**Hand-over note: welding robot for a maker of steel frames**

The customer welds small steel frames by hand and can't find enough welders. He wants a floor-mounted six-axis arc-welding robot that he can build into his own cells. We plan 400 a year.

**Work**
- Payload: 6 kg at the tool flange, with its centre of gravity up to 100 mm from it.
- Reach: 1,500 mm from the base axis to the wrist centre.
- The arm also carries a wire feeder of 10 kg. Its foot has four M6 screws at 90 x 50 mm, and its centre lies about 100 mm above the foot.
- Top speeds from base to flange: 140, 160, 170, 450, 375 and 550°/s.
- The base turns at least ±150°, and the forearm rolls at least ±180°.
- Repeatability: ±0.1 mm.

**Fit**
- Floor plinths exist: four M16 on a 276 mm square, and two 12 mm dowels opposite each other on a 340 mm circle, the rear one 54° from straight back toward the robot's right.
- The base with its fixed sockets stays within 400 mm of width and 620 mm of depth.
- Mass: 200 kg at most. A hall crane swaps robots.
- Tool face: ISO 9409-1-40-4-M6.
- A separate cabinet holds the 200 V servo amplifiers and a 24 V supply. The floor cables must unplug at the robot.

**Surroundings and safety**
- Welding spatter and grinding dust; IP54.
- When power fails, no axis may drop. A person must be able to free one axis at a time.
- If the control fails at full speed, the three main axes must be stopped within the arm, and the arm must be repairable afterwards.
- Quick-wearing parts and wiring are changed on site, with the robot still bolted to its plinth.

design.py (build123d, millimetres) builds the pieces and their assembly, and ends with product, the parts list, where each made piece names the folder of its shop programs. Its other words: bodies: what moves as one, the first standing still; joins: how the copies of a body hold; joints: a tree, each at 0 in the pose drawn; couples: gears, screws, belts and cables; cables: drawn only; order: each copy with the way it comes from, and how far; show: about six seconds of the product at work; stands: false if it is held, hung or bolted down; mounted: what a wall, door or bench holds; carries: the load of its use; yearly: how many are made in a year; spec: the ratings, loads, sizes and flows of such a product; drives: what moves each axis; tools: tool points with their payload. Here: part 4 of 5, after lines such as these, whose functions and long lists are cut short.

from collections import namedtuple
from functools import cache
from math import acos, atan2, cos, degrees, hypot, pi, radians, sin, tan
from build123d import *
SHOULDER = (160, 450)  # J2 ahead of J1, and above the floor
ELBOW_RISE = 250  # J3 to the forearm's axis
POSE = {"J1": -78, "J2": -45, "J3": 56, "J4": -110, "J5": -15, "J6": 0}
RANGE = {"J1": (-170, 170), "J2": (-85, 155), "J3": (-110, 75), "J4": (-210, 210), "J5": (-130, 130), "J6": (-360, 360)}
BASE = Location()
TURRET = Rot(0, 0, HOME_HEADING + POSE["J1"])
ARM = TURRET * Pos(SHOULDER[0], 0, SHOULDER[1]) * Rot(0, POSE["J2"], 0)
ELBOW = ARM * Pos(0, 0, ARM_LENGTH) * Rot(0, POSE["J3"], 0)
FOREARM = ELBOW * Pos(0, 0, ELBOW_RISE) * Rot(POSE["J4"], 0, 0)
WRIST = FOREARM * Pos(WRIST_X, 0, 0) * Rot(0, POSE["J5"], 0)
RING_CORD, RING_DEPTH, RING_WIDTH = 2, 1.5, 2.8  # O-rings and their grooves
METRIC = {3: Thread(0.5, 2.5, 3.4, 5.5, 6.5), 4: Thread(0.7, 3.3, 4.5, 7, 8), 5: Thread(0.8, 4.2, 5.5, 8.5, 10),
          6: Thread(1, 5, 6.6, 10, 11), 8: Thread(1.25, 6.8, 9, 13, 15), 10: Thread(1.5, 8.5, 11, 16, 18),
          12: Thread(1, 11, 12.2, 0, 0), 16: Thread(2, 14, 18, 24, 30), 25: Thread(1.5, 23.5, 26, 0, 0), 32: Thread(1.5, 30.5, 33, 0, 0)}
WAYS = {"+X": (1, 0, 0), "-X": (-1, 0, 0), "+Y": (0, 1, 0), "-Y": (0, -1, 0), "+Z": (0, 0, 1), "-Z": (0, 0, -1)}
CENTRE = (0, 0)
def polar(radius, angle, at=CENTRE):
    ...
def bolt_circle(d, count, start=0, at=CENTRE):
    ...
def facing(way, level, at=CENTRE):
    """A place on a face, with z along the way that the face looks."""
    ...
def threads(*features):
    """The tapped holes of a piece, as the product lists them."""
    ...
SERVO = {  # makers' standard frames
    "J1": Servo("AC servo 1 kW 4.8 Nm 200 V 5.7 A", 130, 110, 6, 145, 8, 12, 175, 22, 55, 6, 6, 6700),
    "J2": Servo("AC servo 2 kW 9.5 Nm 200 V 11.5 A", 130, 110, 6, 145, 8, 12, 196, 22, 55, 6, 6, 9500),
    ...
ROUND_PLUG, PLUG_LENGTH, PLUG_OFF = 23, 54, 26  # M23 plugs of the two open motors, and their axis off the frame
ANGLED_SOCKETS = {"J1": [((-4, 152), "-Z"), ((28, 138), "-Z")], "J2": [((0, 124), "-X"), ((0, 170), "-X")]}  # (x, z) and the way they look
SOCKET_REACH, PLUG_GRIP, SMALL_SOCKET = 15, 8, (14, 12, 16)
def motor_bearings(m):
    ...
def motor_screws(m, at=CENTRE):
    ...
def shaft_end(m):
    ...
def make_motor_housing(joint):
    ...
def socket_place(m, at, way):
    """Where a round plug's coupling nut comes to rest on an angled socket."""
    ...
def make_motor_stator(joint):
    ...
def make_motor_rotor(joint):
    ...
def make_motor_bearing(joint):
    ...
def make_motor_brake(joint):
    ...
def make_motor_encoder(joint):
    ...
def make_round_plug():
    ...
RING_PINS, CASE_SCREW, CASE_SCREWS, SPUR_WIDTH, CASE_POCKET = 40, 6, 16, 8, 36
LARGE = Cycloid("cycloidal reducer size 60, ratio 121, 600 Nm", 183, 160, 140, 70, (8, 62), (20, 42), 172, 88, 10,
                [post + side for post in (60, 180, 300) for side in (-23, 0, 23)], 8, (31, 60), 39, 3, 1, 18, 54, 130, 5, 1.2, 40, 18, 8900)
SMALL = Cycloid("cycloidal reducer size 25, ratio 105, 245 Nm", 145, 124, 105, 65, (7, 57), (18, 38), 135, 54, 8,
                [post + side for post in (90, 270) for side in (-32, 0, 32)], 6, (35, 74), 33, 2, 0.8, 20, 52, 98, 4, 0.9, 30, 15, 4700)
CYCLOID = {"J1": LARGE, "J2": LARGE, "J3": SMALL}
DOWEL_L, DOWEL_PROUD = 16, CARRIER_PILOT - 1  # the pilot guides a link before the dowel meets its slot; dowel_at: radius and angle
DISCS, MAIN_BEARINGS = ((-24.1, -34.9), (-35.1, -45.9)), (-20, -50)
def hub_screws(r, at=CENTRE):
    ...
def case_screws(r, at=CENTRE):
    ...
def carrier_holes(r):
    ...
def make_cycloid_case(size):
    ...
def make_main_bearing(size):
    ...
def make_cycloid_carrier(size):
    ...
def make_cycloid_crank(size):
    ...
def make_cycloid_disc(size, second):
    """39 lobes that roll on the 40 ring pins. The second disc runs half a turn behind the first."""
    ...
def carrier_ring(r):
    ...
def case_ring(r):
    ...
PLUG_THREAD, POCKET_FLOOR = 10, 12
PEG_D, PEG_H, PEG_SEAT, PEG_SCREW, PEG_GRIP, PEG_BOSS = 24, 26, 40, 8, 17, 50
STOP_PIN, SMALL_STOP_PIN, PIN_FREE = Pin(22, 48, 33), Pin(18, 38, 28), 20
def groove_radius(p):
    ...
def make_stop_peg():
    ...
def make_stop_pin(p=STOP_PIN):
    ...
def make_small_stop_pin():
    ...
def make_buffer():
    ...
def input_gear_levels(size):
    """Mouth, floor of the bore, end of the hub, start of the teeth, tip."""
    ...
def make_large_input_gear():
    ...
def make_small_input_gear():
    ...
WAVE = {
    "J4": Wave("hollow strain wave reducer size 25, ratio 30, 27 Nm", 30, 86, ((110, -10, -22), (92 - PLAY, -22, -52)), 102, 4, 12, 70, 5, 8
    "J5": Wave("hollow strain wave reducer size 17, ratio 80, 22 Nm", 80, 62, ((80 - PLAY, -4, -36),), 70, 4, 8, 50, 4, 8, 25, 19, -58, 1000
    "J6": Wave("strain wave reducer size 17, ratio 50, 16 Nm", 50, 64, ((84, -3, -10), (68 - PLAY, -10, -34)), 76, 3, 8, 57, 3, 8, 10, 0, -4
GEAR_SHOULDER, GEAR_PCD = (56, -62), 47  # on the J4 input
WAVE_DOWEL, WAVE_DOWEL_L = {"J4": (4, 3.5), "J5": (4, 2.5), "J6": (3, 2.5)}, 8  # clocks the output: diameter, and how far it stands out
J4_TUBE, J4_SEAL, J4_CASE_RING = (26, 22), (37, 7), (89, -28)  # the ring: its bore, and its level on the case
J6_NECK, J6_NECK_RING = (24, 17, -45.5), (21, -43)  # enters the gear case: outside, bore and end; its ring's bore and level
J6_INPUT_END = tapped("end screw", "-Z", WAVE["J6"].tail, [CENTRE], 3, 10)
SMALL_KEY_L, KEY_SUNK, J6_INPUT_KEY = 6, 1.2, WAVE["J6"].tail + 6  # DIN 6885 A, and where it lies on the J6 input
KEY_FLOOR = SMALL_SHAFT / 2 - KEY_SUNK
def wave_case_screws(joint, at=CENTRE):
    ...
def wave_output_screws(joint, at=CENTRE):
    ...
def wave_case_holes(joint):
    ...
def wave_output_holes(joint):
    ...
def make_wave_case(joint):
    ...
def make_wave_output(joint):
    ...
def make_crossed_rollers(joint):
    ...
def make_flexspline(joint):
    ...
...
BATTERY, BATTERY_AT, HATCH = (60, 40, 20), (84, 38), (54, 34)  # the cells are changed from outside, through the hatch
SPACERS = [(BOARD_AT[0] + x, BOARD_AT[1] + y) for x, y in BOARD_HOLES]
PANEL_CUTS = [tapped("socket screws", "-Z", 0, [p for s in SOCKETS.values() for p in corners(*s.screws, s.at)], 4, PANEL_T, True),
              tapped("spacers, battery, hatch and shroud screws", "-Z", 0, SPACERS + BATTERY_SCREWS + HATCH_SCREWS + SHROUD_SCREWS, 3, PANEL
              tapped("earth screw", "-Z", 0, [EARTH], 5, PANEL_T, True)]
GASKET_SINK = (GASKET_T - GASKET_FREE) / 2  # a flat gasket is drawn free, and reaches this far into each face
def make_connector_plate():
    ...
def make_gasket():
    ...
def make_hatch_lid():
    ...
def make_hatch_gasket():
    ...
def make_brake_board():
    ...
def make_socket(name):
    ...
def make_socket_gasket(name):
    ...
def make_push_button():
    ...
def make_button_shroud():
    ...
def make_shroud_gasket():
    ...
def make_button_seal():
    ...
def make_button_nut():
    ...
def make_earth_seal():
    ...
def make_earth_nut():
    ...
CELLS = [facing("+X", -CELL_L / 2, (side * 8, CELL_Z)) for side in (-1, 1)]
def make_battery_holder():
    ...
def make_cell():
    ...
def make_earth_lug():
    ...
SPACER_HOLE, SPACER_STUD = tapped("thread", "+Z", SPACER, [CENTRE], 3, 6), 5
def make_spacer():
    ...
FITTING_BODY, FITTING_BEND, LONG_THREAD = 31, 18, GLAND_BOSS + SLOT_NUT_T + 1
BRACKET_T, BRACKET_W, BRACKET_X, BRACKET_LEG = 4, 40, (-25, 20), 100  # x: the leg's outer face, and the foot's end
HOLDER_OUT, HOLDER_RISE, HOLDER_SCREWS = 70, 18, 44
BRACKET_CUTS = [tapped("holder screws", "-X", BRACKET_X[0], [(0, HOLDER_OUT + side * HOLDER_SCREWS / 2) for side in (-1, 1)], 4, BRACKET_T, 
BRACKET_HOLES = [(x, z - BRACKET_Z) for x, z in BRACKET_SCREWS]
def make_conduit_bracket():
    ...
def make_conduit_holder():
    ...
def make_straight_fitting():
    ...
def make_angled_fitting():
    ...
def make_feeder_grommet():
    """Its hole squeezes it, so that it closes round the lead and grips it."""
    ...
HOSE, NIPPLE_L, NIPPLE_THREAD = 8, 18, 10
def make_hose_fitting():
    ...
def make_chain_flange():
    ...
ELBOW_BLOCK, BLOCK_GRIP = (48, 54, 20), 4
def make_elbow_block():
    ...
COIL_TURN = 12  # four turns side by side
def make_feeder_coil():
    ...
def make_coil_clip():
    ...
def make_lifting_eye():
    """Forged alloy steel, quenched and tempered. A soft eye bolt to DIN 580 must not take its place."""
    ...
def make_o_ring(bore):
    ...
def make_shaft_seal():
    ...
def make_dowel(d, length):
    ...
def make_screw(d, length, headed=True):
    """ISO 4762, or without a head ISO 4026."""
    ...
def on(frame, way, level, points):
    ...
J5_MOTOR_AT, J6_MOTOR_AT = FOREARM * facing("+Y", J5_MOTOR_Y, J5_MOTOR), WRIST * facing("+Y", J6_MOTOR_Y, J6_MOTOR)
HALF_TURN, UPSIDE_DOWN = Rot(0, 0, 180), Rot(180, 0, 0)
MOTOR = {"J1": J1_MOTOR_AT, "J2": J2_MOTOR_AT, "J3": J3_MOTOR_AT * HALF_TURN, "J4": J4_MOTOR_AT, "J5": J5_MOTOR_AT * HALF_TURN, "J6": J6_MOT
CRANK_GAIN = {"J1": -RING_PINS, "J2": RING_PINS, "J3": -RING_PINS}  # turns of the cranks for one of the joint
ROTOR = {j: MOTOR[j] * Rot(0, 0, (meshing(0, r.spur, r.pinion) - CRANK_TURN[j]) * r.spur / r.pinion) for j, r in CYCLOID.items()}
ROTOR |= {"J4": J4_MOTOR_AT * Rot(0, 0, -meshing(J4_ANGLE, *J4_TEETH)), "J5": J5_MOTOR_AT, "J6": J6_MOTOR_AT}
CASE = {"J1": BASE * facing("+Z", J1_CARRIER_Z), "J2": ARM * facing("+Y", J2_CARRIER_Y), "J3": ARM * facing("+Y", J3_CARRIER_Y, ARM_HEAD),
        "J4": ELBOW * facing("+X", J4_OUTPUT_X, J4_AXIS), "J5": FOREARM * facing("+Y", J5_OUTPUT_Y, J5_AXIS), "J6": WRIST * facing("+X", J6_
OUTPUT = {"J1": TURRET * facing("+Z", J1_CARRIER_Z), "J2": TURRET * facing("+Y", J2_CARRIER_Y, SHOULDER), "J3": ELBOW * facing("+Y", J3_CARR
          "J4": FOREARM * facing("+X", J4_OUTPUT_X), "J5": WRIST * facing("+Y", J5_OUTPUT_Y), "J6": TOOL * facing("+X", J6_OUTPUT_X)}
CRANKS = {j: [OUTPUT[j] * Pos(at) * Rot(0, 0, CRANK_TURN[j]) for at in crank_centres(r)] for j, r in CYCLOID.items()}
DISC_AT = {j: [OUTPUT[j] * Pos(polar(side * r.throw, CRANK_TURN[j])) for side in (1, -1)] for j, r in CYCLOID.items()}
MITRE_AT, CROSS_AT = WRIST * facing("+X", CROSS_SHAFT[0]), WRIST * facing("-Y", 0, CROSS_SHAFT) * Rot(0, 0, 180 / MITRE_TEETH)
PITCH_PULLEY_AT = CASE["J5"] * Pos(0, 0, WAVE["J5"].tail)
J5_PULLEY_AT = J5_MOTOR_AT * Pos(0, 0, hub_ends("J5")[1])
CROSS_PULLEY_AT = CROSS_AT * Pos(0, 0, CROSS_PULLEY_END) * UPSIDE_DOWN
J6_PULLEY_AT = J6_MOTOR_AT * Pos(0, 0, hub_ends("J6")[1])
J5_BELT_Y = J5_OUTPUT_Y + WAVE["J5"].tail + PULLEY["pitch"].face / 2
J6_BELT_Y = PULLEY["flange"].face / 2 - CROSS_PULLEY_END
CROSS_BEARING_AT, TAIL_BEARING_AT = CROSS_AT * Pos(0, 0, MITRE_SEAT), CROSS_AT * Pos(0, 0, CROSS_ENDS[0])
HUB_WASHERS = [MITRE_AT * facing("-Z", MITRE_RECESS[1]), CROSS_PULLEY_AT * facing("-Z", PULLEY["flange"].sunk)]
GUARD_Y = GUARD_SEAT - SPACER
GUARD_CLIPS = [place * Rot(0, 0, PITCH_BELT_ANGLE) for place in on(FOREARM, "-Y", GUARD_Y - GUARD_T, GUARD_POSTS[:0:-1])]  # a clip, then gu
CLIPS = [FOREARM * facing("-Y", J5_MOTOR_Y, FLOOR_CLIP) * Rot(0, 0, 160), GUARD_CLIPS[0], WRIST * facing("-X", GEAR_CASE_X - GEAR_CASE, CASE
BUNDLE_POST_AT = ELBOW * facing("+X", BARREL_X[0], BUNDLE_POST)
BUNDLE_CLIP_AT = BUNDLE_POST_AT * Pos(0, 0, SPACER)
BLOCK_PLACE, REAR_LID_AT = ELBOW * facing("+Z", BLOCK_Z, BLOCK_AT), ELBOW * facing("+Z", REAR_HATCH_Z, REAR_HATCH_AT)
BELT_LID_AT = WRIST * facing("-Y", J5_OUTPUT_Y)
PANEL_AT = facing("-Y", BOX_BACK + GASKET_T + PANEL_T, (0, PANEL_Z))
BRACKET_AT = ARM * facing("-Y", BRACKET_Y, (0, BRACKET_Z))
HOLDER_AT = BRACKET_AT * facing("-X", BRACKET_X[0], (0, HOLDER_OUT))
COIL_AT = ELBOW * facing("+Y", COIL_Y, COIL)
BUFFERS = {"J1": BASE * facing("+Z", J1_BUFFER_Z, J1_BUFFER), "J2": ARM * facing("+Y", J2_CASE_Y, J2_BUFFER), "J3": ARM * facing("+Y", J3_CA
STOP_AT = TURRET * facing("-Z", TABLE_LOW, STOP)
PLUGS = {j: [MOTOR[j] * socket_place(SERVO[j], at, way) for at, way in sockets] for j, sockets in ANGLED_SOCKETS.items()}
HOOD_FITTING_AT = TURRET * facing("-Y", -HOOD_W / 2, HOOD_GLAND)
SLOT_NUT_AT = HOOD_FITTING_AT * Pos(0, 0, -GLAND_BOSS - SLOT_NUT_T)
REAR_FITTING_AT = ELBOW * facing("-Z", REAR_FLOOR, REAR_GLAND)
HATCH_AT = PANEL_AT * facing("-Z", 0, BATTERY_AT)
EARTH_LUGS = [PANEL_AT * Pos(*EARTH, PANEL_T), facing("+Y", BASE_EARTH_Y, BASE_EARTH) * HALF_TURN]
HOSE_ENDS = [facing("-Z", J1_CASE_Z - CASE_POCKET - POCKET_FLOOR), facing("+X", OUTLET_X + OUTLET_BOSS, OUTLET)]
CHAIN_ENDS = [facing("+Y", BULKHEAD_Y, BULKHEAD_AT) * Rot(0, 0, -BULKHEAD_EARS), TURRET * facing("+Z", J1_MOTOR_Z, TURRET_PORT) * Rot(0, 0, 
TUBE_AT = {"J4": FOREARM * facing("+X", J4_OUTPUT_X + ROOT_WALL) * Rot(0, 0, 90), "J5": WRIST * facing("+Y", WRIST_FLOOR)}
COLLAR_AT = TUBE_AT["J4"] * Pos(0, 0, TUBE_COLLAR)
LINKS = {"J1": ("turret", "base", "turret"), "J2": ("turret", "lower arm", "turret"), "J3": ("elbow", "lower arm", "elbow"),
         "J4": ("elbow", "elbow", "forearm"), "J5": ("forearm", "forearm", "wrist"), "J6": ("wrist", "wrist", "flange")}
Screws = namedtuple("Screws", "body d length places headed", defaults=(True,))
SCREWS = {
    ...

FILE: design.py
    "J2 filler plug": Screws("turret", PLUG_THREAD, 10, on(TURRET, "+X", SHOULDER[0] + UPRIGHT_R, [J2_FILLER]), False),
    "J4 filler plug": Screws("elbow", PLUG_THREAD, 10, on(ELBOW, "+Z", ELBOW_RISE + BARREL_D / 2, [J4_FILLER]), False),
    "J4 drain plug": Screws("elbow", PLUG_THREAD, 8, on(ELBOW, "-Y", J4_DRAIN_Y, [J4_DRAIN]), False),
    "J6 grease plug": Screws("wrist", GREASE_PLUG, 6, on(WRIST, "+Y", GEAR_CASE_END, [CROSS_SHAFT])),
    "Turret plug": Screws("turret", 8, 8, on(TURRET, "+Z", SPARE_Z, SPARE_HOLES), False),
    "Stop screw": Screws("turret", PEG_SCREW, 70, on(STOP_AT, "+Z", PEG_GRIP, [CENTRE])),
    "J1 pin screw": Screws("base", PEG_SCREW, 12, on(BASE, "+Y", J1_BUFFER[1] + groove_radius(STOP_PIN) + 12, J1_PIN_SCREW.points), False),
    "J2 pin screw": Screws("lower arm", PEG_SCREW, 12, on(ARM, "+X", J2_BUFFER[0] + groove_radius(STOP_PIN) + 12, J2_PIN_SCREW.points), False),
    "J3 pin screw": Screws("lower arm", PEG_SCREW, 12, on(ARM, "-X", J3_BUFFER[0] - groove_radius(SMALL_STOP_PIN) - 12, J3_PIN_SCREW.points), False),
    "Bracket screw": Screws("lower arm", 6, 12, on(BRACKET_AT, "+Z", BRACKET_T, BRACKET_HOLES)),
    "Holder screw": Screws("lower arm", 4, 8, on(HOLDER_AT, "+Z", 4, [(side * HOLDER_SCREWS / 2, 0) for side in (-1, 1)])),
    "Elbow cover screw": Screws("elbow", 4, 20, on(ELBOW, "+Y", J3_BOX_Y + COVER_GRIP, J3_COVER_SCREWS)),
    "Rear cover screw": Screws("elbow", 4, 14, on(ELBOW, "-X", BARREL_X[0] - REAR_PLATE, REAR_SCREWS)),
    "Elbow block screw": Screws("elbow", 3, 10, on(BLOCK_PLACE, "+Z", BLOCK_GRIP, BLOCK_HOLES)),
    "Rear lid screw": Screws("elbow", 3, 10, on(REAR_LID_AT, "+Z", REAR_LID_T, REAR_LID_HOLES)),
    "Bundle clip screw": Screws("elbow", 3, 6, [BUNDLE_CLIP_AT * Pos(0, 0, CLIP_T)]),
    "Clip screw": Screws("elbow", 5, 14, on(ELBOW, "+Y", COIL_Y + 1.5, [COIL_SCREW])),
    "J4 case screw": Screws("elbow", 4, 20, on(CASE["J4"], "+Z", WAVE["J4"].case[0][1], wave_case_screws("J4"))),
    "J4 output screw": Screws("forearm", 5, 20, on(OUTPUT["J4"], "+Z", ROOT_WALL, wave_output_screws("J4"))),
    "Roll tube screw": Screws("forearm", 3, 8, on(TUBE_AT["J4"], "+Z", TUBE_COLLAR, tube_screws(J4_TUBE))),
    "Tube clamp screw": Screws("forearm", 3, 16, on(COLLAR_AT, "+Z", CLAMP_T, CLAMP_SCREWS)),
    "Pitch tube screw": Screws("wrist", 3, 8, on(TUBE_AT["J5"], "+Z", TUBE_COLLAR, tube_screws(J5_TUBE))),
    "J4 wheel screw": Screws("J4 input", 3, 16, on(CASE["J4"], "-Z", GEAR_SHOULDER[1] - J4_FACE, GEAR_HOLES.points)),
    "J4 end screw": Screws("J4 rotor", 5, 14, on(ROTOR["J4"], "-Z", hub_ends("J4")[1] - WASHER_T, [CENTRE])),
    "Beam screw": Screws("forearm", 6, 20, on(FOREARM, "-Y", J5_MOTOR_Y, BEAM_SCREWS)),
    **{name: Screws("forearm", 4, length, on(FOREARM, "+X", ROOT_X[1] + grip, points)) for name, length, (points, grip) in zip(("Cap screw", "Long cap screw"), (16, 50), CAP_GRIPS)},
    "Motor plate screw": Screws("forearm", 4, 12, on(FOREARM, "-Y", J5_MOTOR_Y - MOTOR_PLATE_T, PLATE_SCREWS)),
    "Belt cover screw": Screws("forearm", 4, 16, on(FOREARM, "-Y", BEAM_OUT + 7, COVER_SCREWS)),
    "J5 case screw": Screws("forearm", 4, 14, on(CASE["J5"], "-Z", WAVE["J5"].case[0][2] - NECK_FLOOR, wave_case_screws("J5"))),
    "J5 output screw": Screws("wrist", 4, 14, on(WRIST, "+Y", WRIST_FLOOR, wave_output_screws("J5")[1:-1])),
    "J5 sunk screw": Screws("wrist", 4, 10, on(WRIST, "+Y", SUNK_FLOOR, wave_output_screws("J5")[::WAVE["J5"].out_count - 1])),
    "Belt lid screw": Screws("wrist", 3, 8, on(BELT_LID_AT, "+Z", BELT_LID_T, BELT_LID_SCREWS)),
    "J5 end screw": Screws("J5 rotor", 4, 12, on(J5_PULLEY_AT, "-Z", -WASHER_T, [CENTRE])),
    "Pitch pulley screw": Screws("J5 input", SET_SCREW, 6, on(PITCH_PULLEY_AT, "-X", -PULLEY["pitch"].hub / 2, set_screw_hole(PULLEY["pitch"]).points), False),
    "Floor clip screw": Screws("forearm", 3, 8, [CLIPS[0] * Pos(0, 0, CLIP_T)]),
    "Guard screw": Screws("forearm", 3, 8, [place * Pos(0, 0, CLIP_T) for place in GUARD_CLIPS]),
    "Short guard screw": Screws("forearm", 3, 6, on(FOREARM, "-Y", GUARD_Y - GUARD_T, GUARD_POSTS[:1])),
    "Wrist clip screw": Screws("wrist", 3, 8, [CLIPS[-1] * Pos(0, 0, CLIP_T)]),
    "Gear case screw": Screws("wrist", 3, 16, on(WRIST, "-Y", FRAME_Y[0] + GEAR_CASE_SINK, GEAR_CASE_SCREWS)),
    "Slide plate screw": Screws("wrist", 3, 14, on(J6_MOTOR_AT, "+Z", 0, bolt_circle(SLIDE_SCREWS, 2))),
    "Frame screw": Screws("wrist", 4, 20, on(WRIST, "+Y", FRAME_Y[1], FRAME_POSTS)),
    "Lid screw": Screws("wrist", 3, 14, on(WRIST, "+Y", WRIST_Y + LID_T, LID_SCREWS)),
    "J6 case screw": Screws("wrist", 3, 14, on(CASE["J6"], "+Z", WAVE["J6"].case[0][1], wave_case_screws("J6"))),
    "Flange screw": Screws("flange", 3, 10, on(OUTPUT["J6"], "+Z", FLANGE_BASE, wave_output_screws("J6"))),
    "Input mitre screw": Screws("J6 input", 3, 10, [HUB_WASHERS[0] * Pos(0, 0, WASHER_T)]),
    "Cross pulley screw": Screws("cross shaft", 3, 10, [HUB_WASHERS[1] * Pos(0, 0, WASHER_T)]),
    "J6 pulley screw": Screws("J6 rotor", 3, 10, on(J6_PULLEY_AT, "-Z", -WASHER_T, [CENTRE]))}
for j, length in {"J1": 25, "J2": 25, "J3": 20, "J4": 16, "J5": 12, "J6": 10}.items():
    SCREWS[f"{j} motor screw"] = Screws(LINKS[j][0], SERVO[j].screw, length, on(MOTOR[j], "+Z", SERVO[j].flange, motor_screws(SERVO[j])))
O_RINGS = {  # body, bore, place; grease holds a ring in its groove while the joint is closed
    "J4 motor ring": ("elbow", SERVO["J4"].pilot, MOTOR["J4"] * Pos(0, 0, -RING_DEPTH / 2)),
    "J4 case ring": ("elbow", J4_CASE_RING[0], CASE["J4"] * Pos(0, 0, J4_CASE_RING[1])),
    "Roll tube ring": ("forearm", J4_TUBE[0], OUTPUT["J4"] * Pos(0, 0, -RING_WIDTH / 2)),
    "J6 neck ring": ("wrist", J6_NECK_RING[0], CASE["J6"] * Pos(0, 0, J6_NECK_RING[1]))}
for j, r in CYCLOID.items():
    m, (holder, case_link, _), squeezed = SERVO[j], LINKS[j], RING_DEPTH / 2
    SCREWS[f"{j} case screw"] = Screws(case_link, CASE_SCREW, 35, on(CASE[j], "+Z", -r.flange_z[0], case_screws(r)))
    SCREWS[f"{j} carrier screw"] = Screws(holder, r.hub_screw, 35 if r is LARGE else 30, on(OUTPUT[j], "+Z", r.wall + CARRIER_WASHER[2] * (j == "J3"), hub_screws(r)))
    SCREWS[f"{j} end screw"] = Screws(f"{j} rotor", m.end_screw, 65 if r is LARGE else 70, on(ROTOR[j], "-Z", input_gear_levels(j)[4], [CENTRE]))
    drain = facing("-X", OUTLET_X, OUTLET) if j == "J1" else CASE[j] * facing("-Z", -r.flange_z[1] - CASE_POCKET - POCKET_FLOOR)
    SCREWS[f"{j} drain plug"] = Screws(case_link, PLUG_THREAD, 10, [drain], False)
    O_RINGS[f"{j} motor ring"] = (holder, m.pilot, MOTOR[j] * Pos(0, 0, -squeezed))
    O_RINGS[f"{j} carrier ring"] = (holder, carrier_ring(r), OUTPUT[j] * Pos(0, 0, squeezed))
    O_RINGS[f"{j} case ring"] = (case_link, case_ring(r), CASE[j] * Pos(0, 0, -r.case[1] - squeezed))


def screws(name):
    s = SCREWS[name]
    return [place * make_screw(s.d, s.length, s.headed) for place in s.places]


def o_ring(name):
    return O_RINGS[name][2] * make_o_ring(O_RINGS[name][1])


def dowel(joint):
    r = CYCLOID[joint]
    return OUTPUT[joint] * Pos(*polar(*r.dowel_at), DOWEL_PROUD - DOWEL_L) * make_dowel(r.dowel, DOWEL_L)


def wave_dowel(joint):
    d, proud = WAVE_DOWEL[joint]
    return OUTPUT[joint] * Pos(WAVE[joint].out_pcd / 2, 0, proud - WAVE_DOWEL_L) * make_dowel(d, WAVE_DOWEL_L)


if __name__ == "__main__":
    assembly = Compound(children=[
        BASE * make_base(),  # Base-1
        Pos(0, 0, DRUM_H) * make_v_ring(),  # V ring-1
        PANEL_AT * make_connector_plate(),  # Connector plate-1
        PANEL_AT * Pos(0, 0, PANEL_T + GASKET_SINK) * make_gasket(),  # Gasket-1
        PANEL_AT * Pos(*SOCKETS["Power"].at, -GASKET_T) * make_socket("Power"),  # Power socket-1
        PANEL_AT * Pos(*SOCKETS["Signal"].at, -GASKET_T) * make_socket("Signal"),  # Signal socket-1
        PANEL_AT * Pos(*SOCKETS["Power"].at, GASKET_SINK - GASKET_T) * make_socket_gasket("Power"),  # Power socket gasket-1
        PANEL_AT * Pos(*SOCKETS["Signal"].at, GASKET_SINK - GASKET_T) * make_socket_gasket("Signal"),  # Signal socket gasket-1
        *[place * make_push_button() for place in on(PANEL_AT, "-Z", -GASKET_T, BUTTONS)],  # Brake release button
        *[place * make_button_seal() for place in on(PANEL_AT, "-Z", -GASKET_SINK, BUTTONS)],  # Button seal

        *[place * make_button_nut() for place in on(PANEL_AT, "+Z", PANEL_T, BUTTONS)],  # Button nut
        PANEL_AT * Pos(0, 0, GASKET_SINK - GASKET_T) * make_shroud_gasket(),  # Shroud gasket-1
        PANEL_AT * Pos(0, 0, -GASKET_T) * make_button_shroud(),  # Button shroud-1
        *[place * make_earth_lug() for place in EARTH_LUGS],  # Earth lug
        PANEL_AT * facing("-Z", -GASKET_SINK, EARTH) * make_earth_seal(),  # Earth seal-1
        EARTH_LUGS[0] * Pos(0, 0, LUG_T) * make_earth_nut(),  # Earth nut-1
        *[place * make_hose_fitting() for place in HOSE_ENDS],  # Hose fitting
        *[place * make_chain_flange() for place in CHAIN_ENDS],  # Chain flange
        HATCH_AT * Pos(0, 0, GASKET_SINK) * make_hatch_gasket(),  # Hatch gasket-1
        HATCH_AT * Pos(0, 0, GASKET_T) * make_hatch_lid(),  # Hatch lid-1
        *[place * make_spacer() for place in on(PANEL_AT, "+Z", PANEL_T, SPACERS)],  # Spacer
        PANEL_AT * Pos(*BOARD_AT, PANEL_T + SPACER) * make_brake_board(),  # Brake board-1
        PANEL_AT * Pos(*BATTERY_AT, PANEL_T) * make_battery_holder(),  # Battery holder-1
        *[PANEL_AT * Pos(*BATTERY_AT, PANEL_T) * place * make_cell() for place in CELLS],  # Encoder battery
        *[place * make_buffer() for place in BUFFERS.values()],  # Buffer
        TURRET * make_turret(),  # Turret-1
        STOP_AT * make_stop_peg(),  # Stop peg-1
        *[BUFFERS[j] * make_stop_pin() for j in ("J1", "J2")],  # Stop pin
        BUFFERS["J3"] * make_small_stop_pin(),  # Small stop pin-1
        TURRET * make_cable_hood(),  # Cable hood-1
        TURRET * make_hood_grommet(),  # Hood grommet-1
        SLOT_NUT_AT * make_slot_nut(),  # Slot nut-1
        HOOD_FITTING_AT * make_straight_fitting(),  # Straight fitting-1
        *[place * make_lifting_eye() for place in on(TURRET, "+Z", EYE_Z, EYES)],  # Lifting eye
        *[place * make_round_plug() for place in PLUGS["J1"] + PLUGS["J2"]],  # Motor plug
        ARM * make_lower_arm(),  # Lower arm-1
        BRACKET_AT * make_conduit_bracket(),  # Conduit bracket-1
        HOLDER_AT * make_conduit_holder(),  # Conduit holder-1
        ELBOW * make_elbow_housing(),  # Elbow housing-1
        OUTPUT["J3"] * Pos(0, 0, SMALL.wall) * make_carrier_washer(),  # Carrier washer-1
        ELBOW * make_elbow_cover(),  # Elbow cover-1
        ELBOW * make_rear_cover(),  # Rear cover-1
        REAR_LID_AT * make_rear_lid(),  # Rear lid-1
        BLOCK_PLACE * make_elbow_block(),  # Elbow connector block-1
        BUNDLE_POST_AT * make_spacer(),  # Clip spacer-1
        BUNDLE_CLIP_AT * make_bundle_clip(),  # Bundle clip-1
        ELBOW * facing("-X", BARREL_X[0] - REAR_PLATE, FEEDER_HOLE) * make_feeder_grommet(),  # Feeder grommet-1
        REAR_FITTING_AT * make_angled_fitting(),  # Angled fitting-1
        COIL_AT * Pos(0, 0, COIL_TURN + 1) * make_feeder_coil(),  # Feeder lead coil-1
        COIL_AT * make_coil_clip(),  # Coil clip-1
        ELBOW * facing("+X", J4_MOTOR_X + BULKHEAD, J4_AXIS) * make_shaft_seal(),  # Shaft seal-1
        FOREARM * make_forearm_root(),  # Forearm root-1
        FOREARM * make_root_cap(),  # Root cap-1
        FOREARM * make_forearm_beam(),  # Forearm beam-1
        FOREARM * make_belt_cover(),  # Belt cover-1
        *[place * make_spacer() for place in on(FOREARM, "-Y", GUARD_SEAT, GUARD_POSTS)],  # Guard spacer
        FOREARM * facing("-Y", GUARD_Y) * make_belt_guard(),  # Belt guard-1
        *[place * make_lead_clip() for place in CLIPS],  # Lead clip
        *[place * make_lead_guide() for place in GUARD_CLIPS[1:]],  # Lead guide
        *[place * make_dowel(6, BEAM_DOWEL_L) for place in on(FOREARM, "-Y", CHEEK_Y[0] + BEAM_DOWEL_L - 4, BEAM_DOWELS)],  # Beam dowel
        WRIST * make_wrist_body(),  # Wrist body-1
        WRIST * make_wrist_lid(),  # Wrist lid-1
        BELT_LID_AT * make_belt_lid(),  # Belt lid-1
        OUTPUT["J6"] * make_tool_flange(),  # Tool flange-1
        MOTOR["J1"] * make_motor_housing("J1"),  # J1 motor-1
        MOTOR["J1"] * make_motor_stator("J1"),  # J1 stator-1
        ROTOR["J1"] * make_motor_rotor("J1"),  # J1 rotor-1
        *[MOTOR["J1"] * place * make_motor_bearing("J1") for place in motor_bearings(SERVO["J1"])],  # J1 motor bearing
        MOTOR["J1"] * make_motor_brake("J1"),  # J1 brake-1
        MOTOR["J1"] * make_motor_encoder("J1"),  # J1 encoder-1
        MOTOR["J2"] * make_motor_housing("J2"),  # J2 motor-1
        MOTOR["J2"] * make_motor_stator("J2"),  # J2 stator-1
        ROTOR["J2"] * make_motor_rotor("J2"),  # J2 rotor-1
        *[MOTOR["J2"] * place * make_motor_bearing("J2") for place in motor_bearings(SERVO["J2"])],  # J2 motor bearing
        MOTOR["J2"] * make_motor_brake("J2"),  # J2 brake-1
        MOTOR["J2"] * make_motor_encoder("J2"),  # J2 encoder-1
        MOTOR["J3"] * make_motor_housing("J3"),  # J3 motor-1
        MOTOR["J3"] * make_motor_stator("J3"),  # J3 stator-1
        ROTOR["J3"] * make_motor_rotor("J3"),  # J3 rotor-1
        *[MOTOR["J3"] * place * make_motor_bearing("J3") for place in motor_bearings(SERVO["J3"])],  # J3 motor bearing
        MOTOR["J3"] * make_motor_brake("J3"),  # J3 brake-1
        MOTOR["J3"] * make_motor_encoder("J3"),  # J3 encoder-1
        MOTOR["J4"] * make_motor_housing("J4"),  # J4 motor-1
        MOTOR["J4"] * make_motor_stator("J4"),  # J4 stator-1
        ROTOR["J4"] * make_motor_rotor("J4"),  # J4 rotor-1
        *[MOTOR["J4"] * place * make_motor_bearing("J4") for place in motor_bearings(SERVO["J4"])],  # J4 motor bearing
        MOTOR["J4"] * make_motor_brake("J4"),  # J4 brake-1
        MOTOR["J4"] * make_motor_encoder("J4"),  # J4 encoder-1
        MOTOR["J5"] * make_motor_housing("J5"),  # J5 motor-1
        MOTOR["J5"] * make_motor_stator("J5"),  # J5 stator-1
        ROTOR["J5"] * make_motor_rotor("J5"),  # J5 rotor-1
        *[MOTOR["J5"] * place * make_motor_bearing("J5") for place in motor_bearings(SERVO["J5"])],  # J5 motor bearing
        MOTOR["J5"] * make_motor_brake("J5"),  # J5 brake-1
        MOTOR["J5"] * make_motor_encoder("J5"),  # J5 encoder-1
        MOTOR["J6"] * make_motor_housing("J6"),  # J6 motor-1
        MOTOR["J6"] * make_motor_stator("J6"),  # J6 stator-1
        ROTOR["J6"] * make_motor_rotor("J6"),  # J6 rotor-1
        *[MOTOR["J6"] * place * make_motor_bearing("J6") for place in motor_bearings(SERVO["J6"])],  # J6 motor bearing
        MOTOR["J6"] * make_motor_brake("J6"),  # J6 brake-1
        MOTOR["J6"] * make_motor_encoder("J6"),  # J6 encoder-1
        CASE["J1"] * make_cycloid_case("J1"),  # J1 reducer case-1
        OUTPUT["J1"] * make_cycloid_carrier("J1"),  # J1 reducer carrier-1
        *[CASE["J1"] * Pos(0, 0, z) * make_main_bearing("J1") for z in MAIN_BEARINGS],  # J1 main bearing
        *[place * make_cycloid_crank("J1") for place in CRANKS["J1"]],  # J1 crank gear
        DISC_AT["J1"][0] * make_cycloid_disc("J1", False),  # J1 first disc-1
        DISC_AT["J1"][1] * make_cycloid_disc("J1", True),  # J1 second disc-1
        dowel("J1"),  # J1 dowel-1
        CASE["J2"] * make_cycloid_case("J2"),  # J2 reducer case-1
        OUTPUT["J2"] * make_cycloid_carrier("J2"),  # J2 reducer carrier-1
        *[CASE["J2"] * Pos(0, 0, z) * make_main_bearing("J2") for z in MAIN_BEARINGS],  # J2 main bearing
        *[place * make_cycloid_crank("J2") for place in CRANKS["J2"]],  # J2 crank gear
        DISC_AT["J2"][0] * make_cycloid_disc("J2", False),  # J2 first disc-1
        DISC_AT["J2"][1] * make_cycloid_disc("J2", True),  # J2 second disc-1
        dowel("J2"),  # J2 dowel-1
        CASE["J3"] * make_cycloid_case("J3"),  # J3 reducer case-1
        OUTPUT["J3"] * make_cycloid_carrier("J3"),  # J3 reducer carrier-1
        *[CASE["J3"] * Pos(0, 0, z) * make_main_bearing("J3") for z in MAIN_BEARINGS],  # J3 main bearing
        *[place * make_cycloid_crank("J3") for place in CRANKS["J3"]],  # J3 crank gear
        DISC_AT["J3"][0] * make_cycloid_disc("J3", False),  # J3 first disc-1
        DISC_AT["J3"][1] * make_cycloid_disc("J3", True),  # J3 second disc-1
        dowel("J3"),  # J3 dowel-1
        *[ROTOR[j] * make_large_input_gear() for j in ("J1", "J2")],  # Large input gear
        ROTOR["J3"] * make_small_input_gear(),  # Small input gear-1
        CASE["J4"] * make_wave_case("J4"),  # J4 reducer case-1
        OUTPUT["J4"] * make_wave_output("J4"),  # J4 reducer output-1
        CASE["J4"] * make_crossed_rollers("J4"),  # J4 crossed rollers-1
        OUTPUT["J4"] * make_flexspline("J4"),  # J4 flexspline-1
        CASE["J4"] * make_wave_input("J4"),  # J4 wave generator-1
        wave_dowel("J4"),  # J4 dowel-1
        CASE["J5"] * make_wave_case("J5"),  # J5 reducer case-1
        OUTPUT["J5"] * make_wave_output("J5"),  # J5 reducer output-1
        CASE["J5"] * make_crossed_rollers("J5"),  # J5 crossed rollers-1
        OUTPUT["J5"] * make_flexspline("J5"),  # J5 flexspline-1
        CASE["J5"] * make_wave_input("J5"),  # J5 wave generator-1
        wave_dowel("J5"),  # J5 dowel-1
        CASE["J6"] * make_wave_case("J6"),  # J6 reducer case-1
        OUTPUT["J6"] * make_wave_output("J6"),  # J6 reducer output-1
        CASE["J6"] * make_crossed_rollers("J6"),  # J6 crossed rollers-1
        OUTPUT["J6"] * make_flexspline("J6"),  # J6 flexspline-1
        CASE["J6"] * make_wave_input("J6"),  # J6 wave generator-1
        wave_dowel("J6"),  # J6 dowel-1
        ROTOR["J4"] * make_roll_pinion(),  # Roll pinion-1
        ROTOR["J4"] * Pos(0, 0, hub_ends("J4")[1] - WASHER_T) * make_pinion_washer(),  # Pinion washer-1
        CASE["J4"] * Pos(0, 0, GEAR_SHOULDER[1] - J4_FACE) * make_roll_wheel(),  # Roll wheel-1
        TUBE_AT["J4"] * make_roll_tube(),  # Roll tube-1
        COLLAR_AT * make_tube_liner(),  # Tube liner-1
        COLLAR_AT * make_tube_clamp(),  # Tube clamp-1
        J5_MOTOR_AT * Pos(0, 0, -MOTOR_PLATE_T) * make_motor_plate(),  # Motor plate-1
        J5_PULLEY_AT * make_pitch_motor_pulley(),  # Pitch motor pulley-1
        J5_PULLEY_AT * Pos(0, 0, -WASHER_T) * make_pulley_washer(),  # Pulley washer-1
        PITCH_PULLEY_AT * make_pitch_pulley(),  # Pitch pulley-1
        FOREARM * make_belt("pitch", J5_MOTOR, J5_AXIS, J5_BELT_Y),  # Pitch belt-1
        TUBE_AT["J5"] * make_pitch_tube(),  # Pitch tube-1
        WRIST * make_drive_frame(),  # Drive frame-1
        *[place * make_dowel(*FRAME_DOWEL) for place in on(WRIST, "+Y", FRAME_Y[0] - FRAME_DOWEL[1] / 2, FRAME_DOWELS)],  # Frame dowel
        WRIST * make_gear_case(),  # Gear case-1
        CROSS_BEARING_AT * make_ball_ring(CROSS_BEARING, True),  # Bearing outer ring-1
        CROSS_BEARING_AT * make_ball_ring(CROSS_BEARING, False),  # Bearing inner ring-1
        TAIL_BEARING_AT * make_ball_ring(TAIL_BEARING, True),  # Tail bearing outer ring-1
        TAIL_BEARING_AT * make_ball_ring(TAIL_BEARING, False),  # Tail bearing inner ring-1
        TAIL_BEARING_AT * UPSIDE_DOWN * make_wave_spring(),  # Wave spring-1
        CROSS_AT * make_cross_shaft(),  # Cross shaft-1
        *[place * Pos(KEY_FLOOR, 0, z) * make_hub_key() for place, z in (*zip((CROSS_AT, CROSS_AT), CROSS_KEYS), (CASE["J6"], J6_INPUT_KEY))],  # Hub key
        *[place * make_mitre_gear() for place in (MITRE_AT, CROSS_AT)],  # Mitre gear
        *[place * Pos(0, 0, MITRE_BACK) * make_shim() for place in (MITRE_AT, CROSS_AT)],  # Shim
        *[place * make_hub_washer() for place in HUB_WASHERS],  # Hub washer
        CROSS_PULLEY_AT * make_flange_pulley(),  # Flange pulley-1
        J6_MOTOR_AT * Pos(0, 0, -SLIDE_T) * make_slide_plate(),  # Slide plate-1
        J6_PULLEY_AT * make_flange_motor_pulley(),  # Flange motor pulley-1
        J6_PULLEY_AT * Pos(0, 0, -WASHER_T) * make_flange_washer(),  # Flange washer-1
        WRIST * make_belt("flange", J6_MOTOR, CROSS_SHAFT, J6_BELT_Y),  # Flange belt-1
        o_ring("J1 motor ring"),  # J1 motor ring-1
        o_ring("J1 carrier ring"),  # J1 carrier ring-1
        o_ring("J1 case ring"),  # J1 case ring-1
        o_ring("J2 motor ring"),  # J2 motor ring-1
        o_ring("J2 carrier ring"),  # J2 carrier ring-1
        o_ring("J2 case ring"),  # J2 case ring-1
        o_ring("J3 motor ring"),  # J3 motor ring-1
        o_ring("J3 carrier ring"),  # J3 carrier ring-1
        o_ring("J3 case ring"),  # J3 case ring-1
        o_ring("J4 motor ring"),  # J4 motor ring-1
        o_ring("J4 case ring"),  # J4 case ring-1
        o_ring("Roll tube ring"),  # Roll tube ring-1
        o_ring("J6 neck ring"),  # J6 neck ring-1
        *screws("Plate earth screw"),  # Plate earth screw
        *screws("Base earth screw"),  # Base earth screw
        *screws("Hatch screw"),  # Hatch screw
        *screws("Plate screw"),  # Plate screw
        *screws("Socket screw"),  # Socket screw
        *screws("Board screw"),  # Board screw
        *screws("Battery screw"),  # Battery screw
        *screws("Shroud screw"),  # Shroud screw
        *screws("Hood screw"),  # Hood screw
        *screws("Base flange screw"),  # Base flange screw
        *screws("Turret flange screw"),  # Turret flange screw
        *screws("J1 filler plug"),  # J1 filler plug
        *screws("J3 filler plug"),  # J3 filler plug
        *screws("J2 filler plug"),  # J2 filler plug
        *screws("J4 filler plug"),  # J4 filler plug
        *screws("J4 drain plug"),  # J4 drain plug
        *screws("J6 grease plug"),  # J6 grease plug
        *screws("Turret plug"),  # Turret plug
        *screws("Stop screw"),  # Stop screw
        *screws("J1 pin screw"),  # J1 pin screw
        *screws("J2 pin screw"),  # J2 pin screw
        *screws("J3 pin screw"),  # J3 pin screw
        *screws("Bracket screw"),  # Bracket screw
        *screws("Holder screw"),  # Holder screw
        *screws("Elbow cover screw"),  # Elbow cover screw
        *screws("Rear cover screw"),  # Rear cover screw
        *screws("Elbow block screw"),  # Elbow block screw
        *screws("Rear lid screw"),  # Rear lid screw
        *screws("Bundle clip screw"),  # Bundle clip screw
        *screws("Clip screw"),  # Clip screw
        *screws("J4 case screw"),  # J4 case screw
        *screws("J4 output screw"),  # J4 output screw
        *screws("Roll tube screw"),  # Roll tube screw
        *screws("Tube clamp screw"),  # Tube clamp screw
        *screws("Pitch tube screw"),  # Pitch tube screw
        *screws("J4 wheel screw"),  # J4 wheel screw
        *screws("J4 end screw"),  # J4 end screw
        *screws("Beam screw"),  # Beam screw
        *screws("Cap screw"),  # Cap screw
        *screws("Long cap screw"),  # Long cap screw
        *screws("Motor plate screw"),  # Motor plate screw
        *screws("Belt cover screw"),  # Belt cover screw
        *screws("J5 case screw"),  # J5 case screw
        *screws("J5 output screw"),  # J5 output screw
        *screws("J5 sunk screw"),  # J5 sunk screw
        *screws("Belt lid screw"),  # Belt lid screw
        *screws("J5 end screw"),  # J5 end screw
        *screws("Pitch pulley screw"),  # Pitch pulley screw
        *screws("Guard screw"),  # Guard screw
        *screws("Short guard screw"),  # Short guard screw
        *screws("Floor clip screw"),  # Floor clip screw
        *screws("Wrist clip screw"),  # Wrist clip screw
        *screws("Gear case screw"),  # Gear case screw
        *screws("Slide plate screw"),  # Slide plate screw
        *screws("Frame screw"),  # Frame screw
        *screws("Lid screw"),  # Lid screw
        *screws("J6 case screw"),  # J6 case screw
        *screws("Flange screw"),  # Flange screw
        *screws("Input mitre screw"),  # Input mitre screw
        *screws("Cross pulley screw"),  # Cross pulley screw
        *screws("J6 pulley screw"),  # J6 pulley screw
        *screws("J1 motor screw"),  # J1 motor screw
        *screws("J2 motor screw"),  # J2 motor screw
        *screws("J3 motor screw"),  # J3 motor screw
        *screws("J4 motor screw"),  # J4 motor screw
        *screws("J5 motor screw"),  # J5 motor screw
        *screws("J6 motor screw"),  # J6 motor screw
        *screws("J1 case screw"),  # J1 case screw
        *screws("J1 carrier screw"),  # J1 carrier screw
        *screws("J1 end screw"),  # J1 end screw
        *screws("J1 drain plug"),  # J1 drain plug
        *screws("J2 case screw"),  # J2 case screw
        *screws("J2 carrier screw"),  # J2 carrier screw
        *screws("J2 end screw"),  # J2 end screw
        *screws("J2 drain plug"),  # J2 drain plug
        *screws("J3 case screw"),  # J3 case screw
        *screws("J3 carrier screw"),  # J3 carrier screw
        *screws("J3 end screw"),  # J3 end screw
        *screws("J3 drain plug"),  # J3 drain plug
    ])


# ================================================================ The product
def point(frame, *p):
    return [round(v, 4) for v in (frame * Pos(*p)).position]


def heading(frame, way="+Z"):
    v = Vector(WAYS.get(way, way)).normalized()
    return [round(c, 6) for c in (frame * Pos(v)).position - frame.position]


def copies(*names):
    """All copies of these pieces; a name with a number stands for itself."""
    counts = {**dict.fromkeys(("Brake release button", "Button seal", "Button nut"), len(BUTTONS)), "Guard spacer": len(GUARD_POSTS), "Lead clip": len(CLIPS), "Lead guide": len(GUARD_CLIPS) - 1,
              **dict.fromkeys(("Earth lug", "Hose fitting", "Encoder battery", "Beam dowel", "Frame dowel"), 2), "Spacer": len(SPACERS), "Lifting eye": len(EYES), "Motor plug": 4,
              **{f"{j} {part} bearing": 2 for j in SERVO for part in ("motor", "main")}, **{f"{j} crank gear": r.cranks for j, r in CYCLOID.items()}, **{name: len(s.places) for name, s in SCREWS.items()}}
    return [c for name in names for c in ([name] if "-" in name else [f"{name}-{k + 1}" for k in range(counts.get(name, 1))])]


ORANGE, BLACK = "#e8662a paint", "#26282a paint"
IRON, ALLOY, GEAR_STEEL = "ductile iron", "aluminium A356", "case-hardening steel 16MnCr5"


def made(name, material, finish, *cuts):
    return {name: {"folder": name.lower().replace(" ", "_"), "material": material, "finish": finish, **({"threads": threads(*cuts)} if threads(*cuts) else {})}}


def bought(name, sold_as, material, finish, grams, *cuts, male=None):
    listed = threads(*cuts) + ([{"male": True, "d": male[0], "pitch": METRIC[male[0]].pitch, "from": [0, 0, 0], "to": [0, 0, -male[1]]}] if male else [])
    return {name: {"bought": sold_as, "material": material, "finish": finish, "grams": round(grams, 1), **({"threads": listed} if listed else {})}}


def plug_thread(place, male):
    return {"male": male, "d": ROUND_PLUG, "pitch": 1, "from": point(place, 0, 0, 0), "to": point(place, 0, 0, PLUG_GRIP + (not male))}


PIECES = {
    **made("Base", IRON, ORANGE, *BASE_CUTS), **made("Turret", IRON, ORANGE, *TURRET_CUTS), **made("Lower arm", IRON, ORANGE, *ARM_CUTS),
    **made("Cable hood", ALLOY, BLACK, *HOOD_CUTS), **made("Elbow housing", ALLOY, ORANGE, *ELBOW_CUTS), **made("Elbow cover", ALLOY, ORANGE),
    **made("Rear cover", ALLOY, ORANGE, *REAR_COVER_CUTS), **made("Forearm root", ALLOY, ORANGE, *ROOT_CUTS), **made("Root cap", ALLOY, ORANGE),
    **made("Forearm beam", ALLOY, ORANGE, *BEAM_CUTS), **made("Belt cover", ALLOY, ORANGE), **made("Wrist body", ALLOY, ORANGE, *WRIST_CUTS),
    **made("Wrist lid", ALLOY, ORANGE), **made("Tool flange", "steel C45", "nickel", *FLANGE_CUTS), **made("Stop peg", "alloy steel 42CrMo4", ORANGE),
    **made("Stop pin", "structural steel S355", "zinc steel"), **made("Slot nut", "mild steel S235", "zinc steel", *SLOT_NUT_CUTS), **made("Tube liner", "acetal (POM)", "white plastic"),
    **made("Rear lid", "aluminium 5052-H32", ORANGE), **made("Belt lid", "aluminium 5052-H32", ORANGE),
    **made("Large input gear", GEAR_STEEL, "steel"), **made("Small input gear", GEAR_STEEL, "steel"),
    **made("Roll pinion", GEAR_STEEL, "steel"), **made("Roll wheel", GEAR_STEEL, "steel"),
    **made("Pinion washer", "steel DC01", "zinc steel"), **made("Pulley washer", "steel DC01", "zinc steel"),
    **made("Flange washer", "steel DC01", "zinc steel"), **made("Hub washer", "steel DC01", "zinc steel"), **made("Carrier washer", "steel C45", "steel"),
    **made("Roll tube", "steel C45", "blackened steel"), **made("Pitch tube", "acetal (POM)", "white plastic"), **made("Cross shaft", "steel C45", "blackened steel", *CROSS_CUTS),

    **made("Pitch motor pulley", "aluminium 6061-T6", "aluminium"), **made("Pitch pulley", "aluminium 6061-T6", "aluminium", set_screw_hole(PULLEY["pitch"])),
    **made("Flange pulley", "aluminium 6061-T6", "aluminium"), **made("Flange motor pulley", "aluminium 6061-T6", "aluminium"),
    **made("Drive frame", "aluminium 6061-T6", "aluminium", *FRAME_CUTS), **made("Gear case", "aluminium 6061-T6", "aluminium", *GEAR_CASE_CUTS),
    **made("Slide plate", "mild steel S235", "zinc steel", *SLIDE_CUTS), **made("Belt guard", "aluminium 5052-H32", "aluminium"), **made("Button shroud", "PA12", "black plastic"),
    **made("Motor plate", "mild steel S235", "zinc steel", *MOTOR_PLATE_CUTS), **made("Conduit bracket", "mild steel S235", "zinc steel", *BRACKET_CUTS),
    **made("Connector plate", "mild steel S235", BLACK, *PANEL_CUTS), **made("Gasket", "rubber NBR", "black rubber"), **made("Brake board", "FR4", "green plastic"),
    **made("Hatch lid", "mild steel S235", BLACK), **made("Hatch gasket", "rubber NBR", "black rubber"), **made("Shroud gasket", "rubber NBR", "black rubber"),
    **made("Small stop pin", "structural steel S355", "zinc steel"),
    **bought("Power socket", "modular bulkhead connector 24B, 8 poles 690 V 40 A and 32 poles 500 V 16 A, keyed", "aluminium", "grey paint", 330),
    **bought("Signal socket", "modular bulkhead connector 10B, 42 poles 50 V 5 A, keyed", "aluminium", "grey paint", 190),
    **bought("Brake release button", "panel push button 12 mm, 24 V 5 A, IP65", "PA6", "red plastic", 5, male=(BUTTON_THREAD, 13)),
    **{key: piece for name in SOCKETS for key, piece in bought(f"{name} socket gasket", f"flat gasket of the {name.lower()} socket's housing", "rubber NBR", "black rubber", 4).items()},
    **bought("Button seal", "panel seal 12 x 18 x 1.5", "rubber NBR", "black rubber", 0.3),
    **bought("Earth seal", "sealing washer 5 x 8.5 x 1.5", "rubber NBR", "black rubber", 0.1), "Earth nut": {"bought": "ISO4032 M5"},
    "Button nut": {"bought": "ISO4035 M12x1"}, **bought("Earth lug", "ring terminal M5, 2.5 mm2", "copper", "tin", 1.5),
    **{key: piece for name in ("Spacer", "Guard spacer", "Clip spacer") for key, piece in bought(name, "hexagon spacer M3 x 10, male and female", "brass", "brass", 2.2, SPACER_HOLE, male=(3, SPACER_STUD)).items()},
    **bought("Battery holder", "holder for two AA cells with a common minus", "PP", "black plastic", 18),
    **bought("Encoder battery", "primary cell ER14505, size AA, 3.6 V 2.6 Ah", "steel", "blue plastic", 18),
    **bought("Buffer", "polyurethane buffer sleeve 34 x 28 for a 24 pin, 90 Shore A", "TPU", "#eadfce plastic", 16),
    **bought("Chain flange", "split mounting flange for a 43 cable chain, with sealing strain relief", "PA6", "black plastic", 18),
    **bought("Elbow connector block", "connector block, 24 poles 600 V 13 A at 4.2 pitch and 40 poles 50 V 3 A at 2.5 pitch, with keyed plugs of 6 and 8 poles, 14 x 10 at most", "PA6", "grey plastic", 80),
    **bought("Hood grommet", "slit slide-in sealing grommet 30 x 35 for two 11 and two 6 cables", "rubber NBR", "black rubber", 8),
    **bought("Feeder grommet", "sealing grommet 12", "rubber NBR", "black rubber", 1),
    **bought("Hose fitting", "push-in fitting M10 for 8 mm hose", "brass", "nickel", 18, male=(PLUG_THREAD, NIPPLE_THREAD)),
    **bought("Straight fitting", "conduit fitting M25 x 1.5, straight, swivelling, long thread", "PA6", "black plastic", 16, male=(GLAND_THREAD, LONG_THREAD)),
    **bought("Angled fitting", "conduit fitting M32 x 1.5 for 25 conduit, 90 degrees, swivelling", "PA6", "black plastic", 34, male=(REAR_THREAD, 7)),
    **bought("Conduit holder", "hinged conduit holder 25", "aluminium", "aluminium", 22),
    **bought("Lifting eye", f"eye bolt M{EYE_THREAD} x {EYE_SHANK}, grade 8 to EN 1677-1, zinc flake, working load 700 kg axial", "steel", "zinc steel", 64, male=(EYE_THREAD, EYE_SHANK)),
    **bought("Motor plug", "round plug M23 630 V 28 A, keyed, with a coupling nut", "zinc", "#9a9c9e paint", 110),
    **bought("Feeder lead coil", "control lead for a wire feeder, 1.4 m, coiled", "rubber CR", "#b9bcc6 rubber", 210),
    **bought("Coil clip", "cable clip 23", "PA6", "white plastic", 3), **bought("Lead clip", "half clip for two 4.5 leads", "PA6", "white plastic", 0.5),
    **bought("Lead guide", "half clip for two 5 leads", "PA6", "white plastic", 0.5),
    **bought("Bundle clip", "cushioned cable clip 10", "PA6", "white plastic", 1), **bought("Tube clamp", "split strain-relief flange for four leads, with a rubber insert", "PA6", "black plastic", 6),
    **bought("V ring", "V-ring seal V-300L, for a 290 to 310 seat", "rubber NBR", "black rubber", 35),
    "Wave spring": {**bought("Wave spring", "gap-type wave spring that clings in a 16 bore, 2.3 free, 45 N at 1.6", "spring steel", "steel", 0.2)["Wave spring"], "flexible": True},
    **bought("Shaft seal", "radial shaft seal 26 x 37 x 7", "rubber NBR", "black rubber", 7),
    **bought("Pitch belt", "toothed belt 900-3GT-6", "rubber CR", "black rubber", 14), **bought("Flange belt", "toothed belt 192-3GT-6", "rubber CR", "black rubber", 3),
    **bought("Mitre gear", "mitre gear module 1, 20 teeth, hardened, bore 8 with keyway", "steel", "blackened steel", 18),
    **bought("Shim", "shim ring 8 x 12 x 1, chosen in steps of 0.05", "steel", "steel", 0.5), **bought("Hub key", "parallel key DIN 6885 A 2 x 2 x 6", "steel", "steel", 0.2),
    "Bearing outer ring": {"bought": "BEARING 608"}, "Bearing inner ring": {"bought": "BEARING 608"},
    "Tail bearing outer ring": {"bought": "BEARING 688"}, "Tail bearing inner ring": {"bought": "BEARING 688"},
    "Beam dowel": {"bought": f"ISO2338 6x{BEAM_DOWEL_L}"}, "Frame dowel": {"bought": "ISO2338 {}x{}".format(*FRAME_DOWEL)},
    **{name: {"bought": f"ISO{4762 if s.headed else 4026} M{s.d}x{s.length}", "finish": "zinc steel" if "case" in name else "blackened steel"} for name, s in SCREWS.items()},
    **{name: {"bought": f"ORING {bore}x{RING_CORD}", "material": "rubber NBR"} for name, (_, bore, _) in O_RINGS.items()}}
BODIES = {
    "base": copies("Base", "Connector plate", "Gasket", "Power socket", "Signal socket", "Brake release button", "Button nut", "Earth lug", "Spacer", "Brake board", "Battery holder", "Encoder battery",
                   "Power socket gasket", "Signal socket gasket", "Button seal", "Hatch lid", "Hatch gasket", "Shroud gasket", "Button shroud", "Chain flange-1", "Hose fitting",
                   "Stop pin-1", "Buffer-1", "V ring", "Earth seal", "Earth nut"),
    "turret": copies("Turret", "Stop peg-1", "Cable hood", "Chain flange-2", "Hood grommet", "Straight fitting", "Slot nut", "Lifting eye", "Motor plug"),
    "lower arm": copies("Lower arm", "Conduit bracket", "Conduit holder", "Stop pin-2", "Small stop pin", "Buffer-2", "Buffer-3"),
    "elbow": copies("Elbow housing", "Carrier washer", "Elbow cover", "Rear cover", "Rear lid", "Elbow connector block", "Clip spacer", "Bundle clip",
                    "Feeder grommet", "Angled fitting", "Feeder lead coil", "Coil clip", "Shaft seal"),
    "forearm": copies("Forearm root", "Root cap", "Forearm beam", "Belt cover", "Beam dowel", "Roll tube", "Tube liner", "Tube clamp", "Motor plate", "Pitch belt", "Guard spacer", "Belt guard",
                      "Lead guide", *copies("Lead clip")[:-1]),
    "wrist": copies("Wrist body", "Wrist lid", "Belt lid", "Pitch tube", "Drive frame", "Frame dowel", "Gear case", "Slide plate", "Bearing outer ring", "Tail bearing outer ring", "Wave spring",
                    "Flange belt", copies("Lead clip")[-1]),
    "flange": copies("Tool flange"),
    "J1 rotor": ["Large input gear-1"], "J2 rotor": ["Large input gear-2"], "J3 rotor": ["Small input gear-1"],
    "J4 rotor": copies("Roll pinion", "Pinion washer"), "J5 rotor": copies("Pitch motor pulley", "Pulley washer"), "J6 rotor": copies("Flange motor pulley", "Flange washer"),
    "J4 input": copies("Roll wheel"), "J5 input": copies("Pitch pulley"), "J6 input": ["Mitre gear-1", "Hub key-3", "Shim-1", "Hub washer-1"],
    "cross shaft": copies("Cross shaft", "Hub key-1", "Hub key-2", "Mitre gear-2", "Shim-2", "Flange pulley", "Hub washer-2", "Bearing inner ring", "Tail bearing inner ring")}
for name, (body, *_) in {**SCREWS, **O_RINGS}.items():
    BODIES[body] += copies(name)


def hinge(name, carrier, moves, frame, way="+Z", **more):
    return {"name": name, "type": "hinge", "on": carrier, "moves": moves, "at": point(frame, 0, 0, 0), "axis": heading(frame, way), **more}


CHAIN = ["base", "turret", "lower arm", "elbow", "forearm", "wrist", "flange"]
JOINTS = [hinge(j, CHAIN[k], CHAIN[k + 1], CASE[j] * Pos(0, 0, -12), range=[end - POSE[j] for end in RANGE[j]]) for k, j in enumerate(POSE)]
COUPLES, JOINS = [], []
UNITS = {}  # the pieces of each bought motor and reducer


def unit(key, sold_as, grams, parts):
    """parts: name, body, material, finish, each copy's share of the mass, tapped holes."""
    UNITS[key] = " + ".join(name for name, *_ in parts)
    for name, body, material, finish, share, *cuts in parts:
        PIECES.update(bought(name, sold_as, material, finish, share * grams, *cuts))
        if body:
            BODIES[body] = BODIES.get(body, []) + copies(name)


for j, m in SERVO.items():
    holder = LINKS[j][0]
    unit(f"{j} servo", f"{j} {m.name}, with 24 V brake and absolute encoder", m.grams, [
        (f"{j} motor", holder, "aluminium", BLACK, 0.45), (f"{j} stator", holder, "steel", "copper", 0.24),
        (f"{j} rotor", f"{j} rotor", "steel", "steel", 0.19, shaft_end(m)), (f"{j} motor bearing", holder, "steel", "steel", 0.015),
        (f"{j} brake", holder, "steel", "zinc steel", 0.075), (f"{j} encoder", holder, "PA6", "green plastic", 0.015)])
    JOINTS.append(hinge(f"{j} rotor", holder, f"{j} rotor", ROTOR[j]))
for j, sockets in ANGLED_SOCKETS.items():
    PIECES[f"{j} motor"]["threads"] = [plug_thread(socket_place(SERVO[j], at, way), True) for at, way in sockets]
PIECES["Motor plug"]["threads"] = [plug_thread(Location(), False)]
for j, r in CYCLOID.items():
    holder, case_link, _ = LINKS[j]
    unit(f"{j} reducer", f"{j} {r.name}", r.grams, [
        (f"{j} reducer case", case_link, "steel", ORANGE if j == "J2" else "blackened steel", 0.29), (f"{j} reducer carrier", holder, "steel", "steel", 0.52, *carrier_holes(r)),
        (f"{j} main bearing", case_link, "steel", "steel", 0.003), (f"{j} crank gear", None, "steel", "steel", 0.06 / r.cranks),
        (f"{j} first disc", f"{j} first disc", "steel", "steel", 0.062), (f"{j} second disc", f"{j} second disc", "steel", "steel", 0.062)])
    PIECES[f"{j} dowel"] = {"bought": f"ISO2338 {r.dowel}x{DOWEL_L}"}
    BODIES[holder] += copies(f"{j} dowel")
    JOINS.append([f"{j} dowel-1", f"{j} reducer carrier-1", "press"])  # all dowels are m6, pressed into H7, and are drawn at their nominal size
    for k, (place, crank) in enumerate(zip(CRANKS[j], copies(f"{j} crank gear")), 1):
        BODIES[f"{j} crank {k}"] = [crank]
        JOINTS.append(hinge(f"{j} crank {k}", holder, f"{j} crank {k}", place * Pos(0, 0, MAIN_BEARINGS[0])))
        COUPLES.append({"follows": f"{j} crank {k}", "drive": f"{j} first disc", "ratio": -1, "between": [crank, f"{j} first disc-1"], "unit": True})
    for name, side, (z, _) in zip((f"{j} first disc", f"{j} second disc"), (1, -1), DISCS):
        JOINTS.append(hinge(name, f"{j} crank 1", name, CRANKS[j][0] * Pos(side * r.throw, 0, z - 4)))
        COUPLES.append({"follows": name, "drive": j, "ratio": -CRANK_GAIN[j], "between": [f"{name}-1", f"{j} reducer {'case' if CRANK_GAIN[j] > 0 else 'carrier'}-1"], "unit": True})
    COUPLES.append({"follows": f"{j} rotor", "drive": f"{j} crank 1", "ratio": -r.spur / r.pinion, "between": [BODIES[f"{j} rotor"][0], f"{j} crank gear-1"]})
for j, w in WAVE.items():
    _, case_link, output_link = LINKS[j]
    unit(f"{j} reducer", f"{j} {w.name}", w.grams, [
        (f"{j} reducer case", case_link, "steel", "blackened steel", 0.55, wave_case_holes(j)), (f"{j} reducer output", output_link, "steel", "steel", 0.3, wave_output_holes(j)),
        (f"{j} crossed rollers", case_link, "steel", "steel", 0.003), (f"{j} flexspline", output_link, "steel", "steel", 0.012),
        (f"{j} wave generator", f"{j} input", "steel", "steel", 0.135, *{"J4": [GEAR_HOLES], "J5": [], "J6": [J6_INPUT_END]}[j])])
    PIECES[f"{j} dowel"] = {"bought": f"ISO2338 {WAVE_DOWEL[j][0]}x{WAVE_DOWEL_L}"}
    BODIES[output_link] += copies(f"{j} dowel")
    JOINS.append([f"{j} dowel-1", f"{j} reducer output-1", "press"])
    JOINTS.append(hinge(f"{j} input", case_link, f"{j} input", CASE[j] * Pos(0, 0, -30)))
    COUPLES.append({"follows": f"{j} input", "drive": j, "ratio": -w.ratio, "between": [f"{j} wave generator-1", f"{j} flexspline-1"], "unit": True})
JOINTS.append(hinge("cross shaft", "wrist", "cross shaft", CROSS_BEARING_AT))
COUPLES += [
    {"follows": "J4 rotor", "drive": "J4 input", "ratio": J4_TEETH[1] / J4_TEETH[0], "between": ["Roll pinion-1", "Roll wheel-1"]},
    {"follows": "J5 rotor", "drive": "J5 input", "between": ["Pitch motor pulley-1", "Pitch pulley-1"], "belt": "Pitch belt-1"},
    {"follows": "cross shaft", "drive": "J6 input", "ratio": -1, "between": ["Mitre gear-2", "Mitre gear-1"]},
    {"follows": "J6 rotor", "drive": "cross shaft", "between": ["Flange motor pulley-1", "Flange pulley-1"], "belt": "Flange belt-1"}]
BUFFER_ON = {"J1": "Stop pin-1", "J2": "Stop pin-2", "J3": "Small stop pin-1"}
JOINS += [["Shaft seal-1", "Elbow housing-1", "press"], ["V ring-1", "Base-1", "press"], ["Wave spring-1", "Gear case-1", "press"],
          ["Hood grommet-1", "Cable hood-1", "press"], ["Feeder grommet-1", "Rear cover-1", "press"], *[[f"Buffer-{j[1]}", pin, "press"] for j, pin in BUFFER_ON.items()],
          ["Feeder lead coil-1", "Coil clip-1", "clamp"], *[[cell, "Battery holder-1", "snap"] for cell in copies("Encoder battery")],
          *[[pin, "Forearm root-1", "press"] for pin in copies("Beam dowel")], *[[pin, "Wrist body-1", "press"] for pin in copies("Frame dowel")],
          *[[ring, "Cross shaft-1", "press"] for ring in copies("Bearing inner ring", "Tail bearing inner ring")]]

# Rated and peak torque: the lower of the reducer's rating and the motor's torque through the gearing at 75 to 80 %.
RATINGS = {"J1": (460, 1380, 140), "J2": (600, 1500, 160), "J3": (245, 500, 170), "J4": (27, 50, 450), "J5": (22, 43, 375), "J6": (12, 34, 550)}


# ---------------------------------------------------------------- Order of assembly
def put(frame, way, travel, *names):
    """One step for each name, all from one side."""
    return [{"put": [name] if name[0] == "@" else copies(*name.split(" + ")), "from": heading(frame, way), "travel": travel} for name in names]


def first(name):
    return [{"put": copies(*name.split(" + "))}]


def drive(*names, past=5):
    """Screws go in along their own axis."""
    return [step for name in names for step in put(SCREWS[name].places[0], "+Z", SCREWS[name].length + past, name)]


def group(name, *steps):
    return [{"group": name, "steps": [step for some in steps for step in some]}]


def servo(j):
    return UNITS[f"{j} servo"]


def reducer(j):
    return UNITS[f"{j} reducer"]


def stretched(name):
    """An O-ring is opened over its spigot, and an endless belt hooked behind one pulley's rim and slid onto the other."""
    return [{"put": copies(name), "in_place": "wound" if "belt" in name else "opened"}]


def dowelled(j):
    """On the press the reducer lies on its carrier's back, which stands proud of the case and the crank gears: no bearing or gear takes the force."""
    return group(f"{j} reducer", first(reducer(j)), put(CASE[j], "+Z", 20, f"{j} dowel"))


def fit_cycloid(j):
    return [*drive(f"{j} drain plug"), *put(CASE[j], "+Z", 60, f"{j} case ring", f"@{j} reducer"), *drive(f"{j} case screw"),
            *put(CASE[j], "+Z", 80, BUFFER_ON[j]), *drive(f"{j} pin screw"), *put(CASE[j], "+Z", 40, f"Buffer-{j[1]}")]


def along(frame, *moves):
    """Straight moves (way, length), from a piece's place outward."""
    return [[length * v for v in heading(frame, way)] for way, length in moves]


def lay_key(name, frame, way):
    """Along its shaft from the free end, and down into its seat."""
    return [{"put": [name], "path": along(frame, ("+X", KEY_SUNK + 0.1), (way, 15))}]


def geared_motor(j):
    return group(f"{j} drive", first(servo(j)), put(ROTOR[j], "-Z", 120, f"{j} motor ring", BODIES[f"{j} rotor"][0]), drive(f"{j} end screw"))
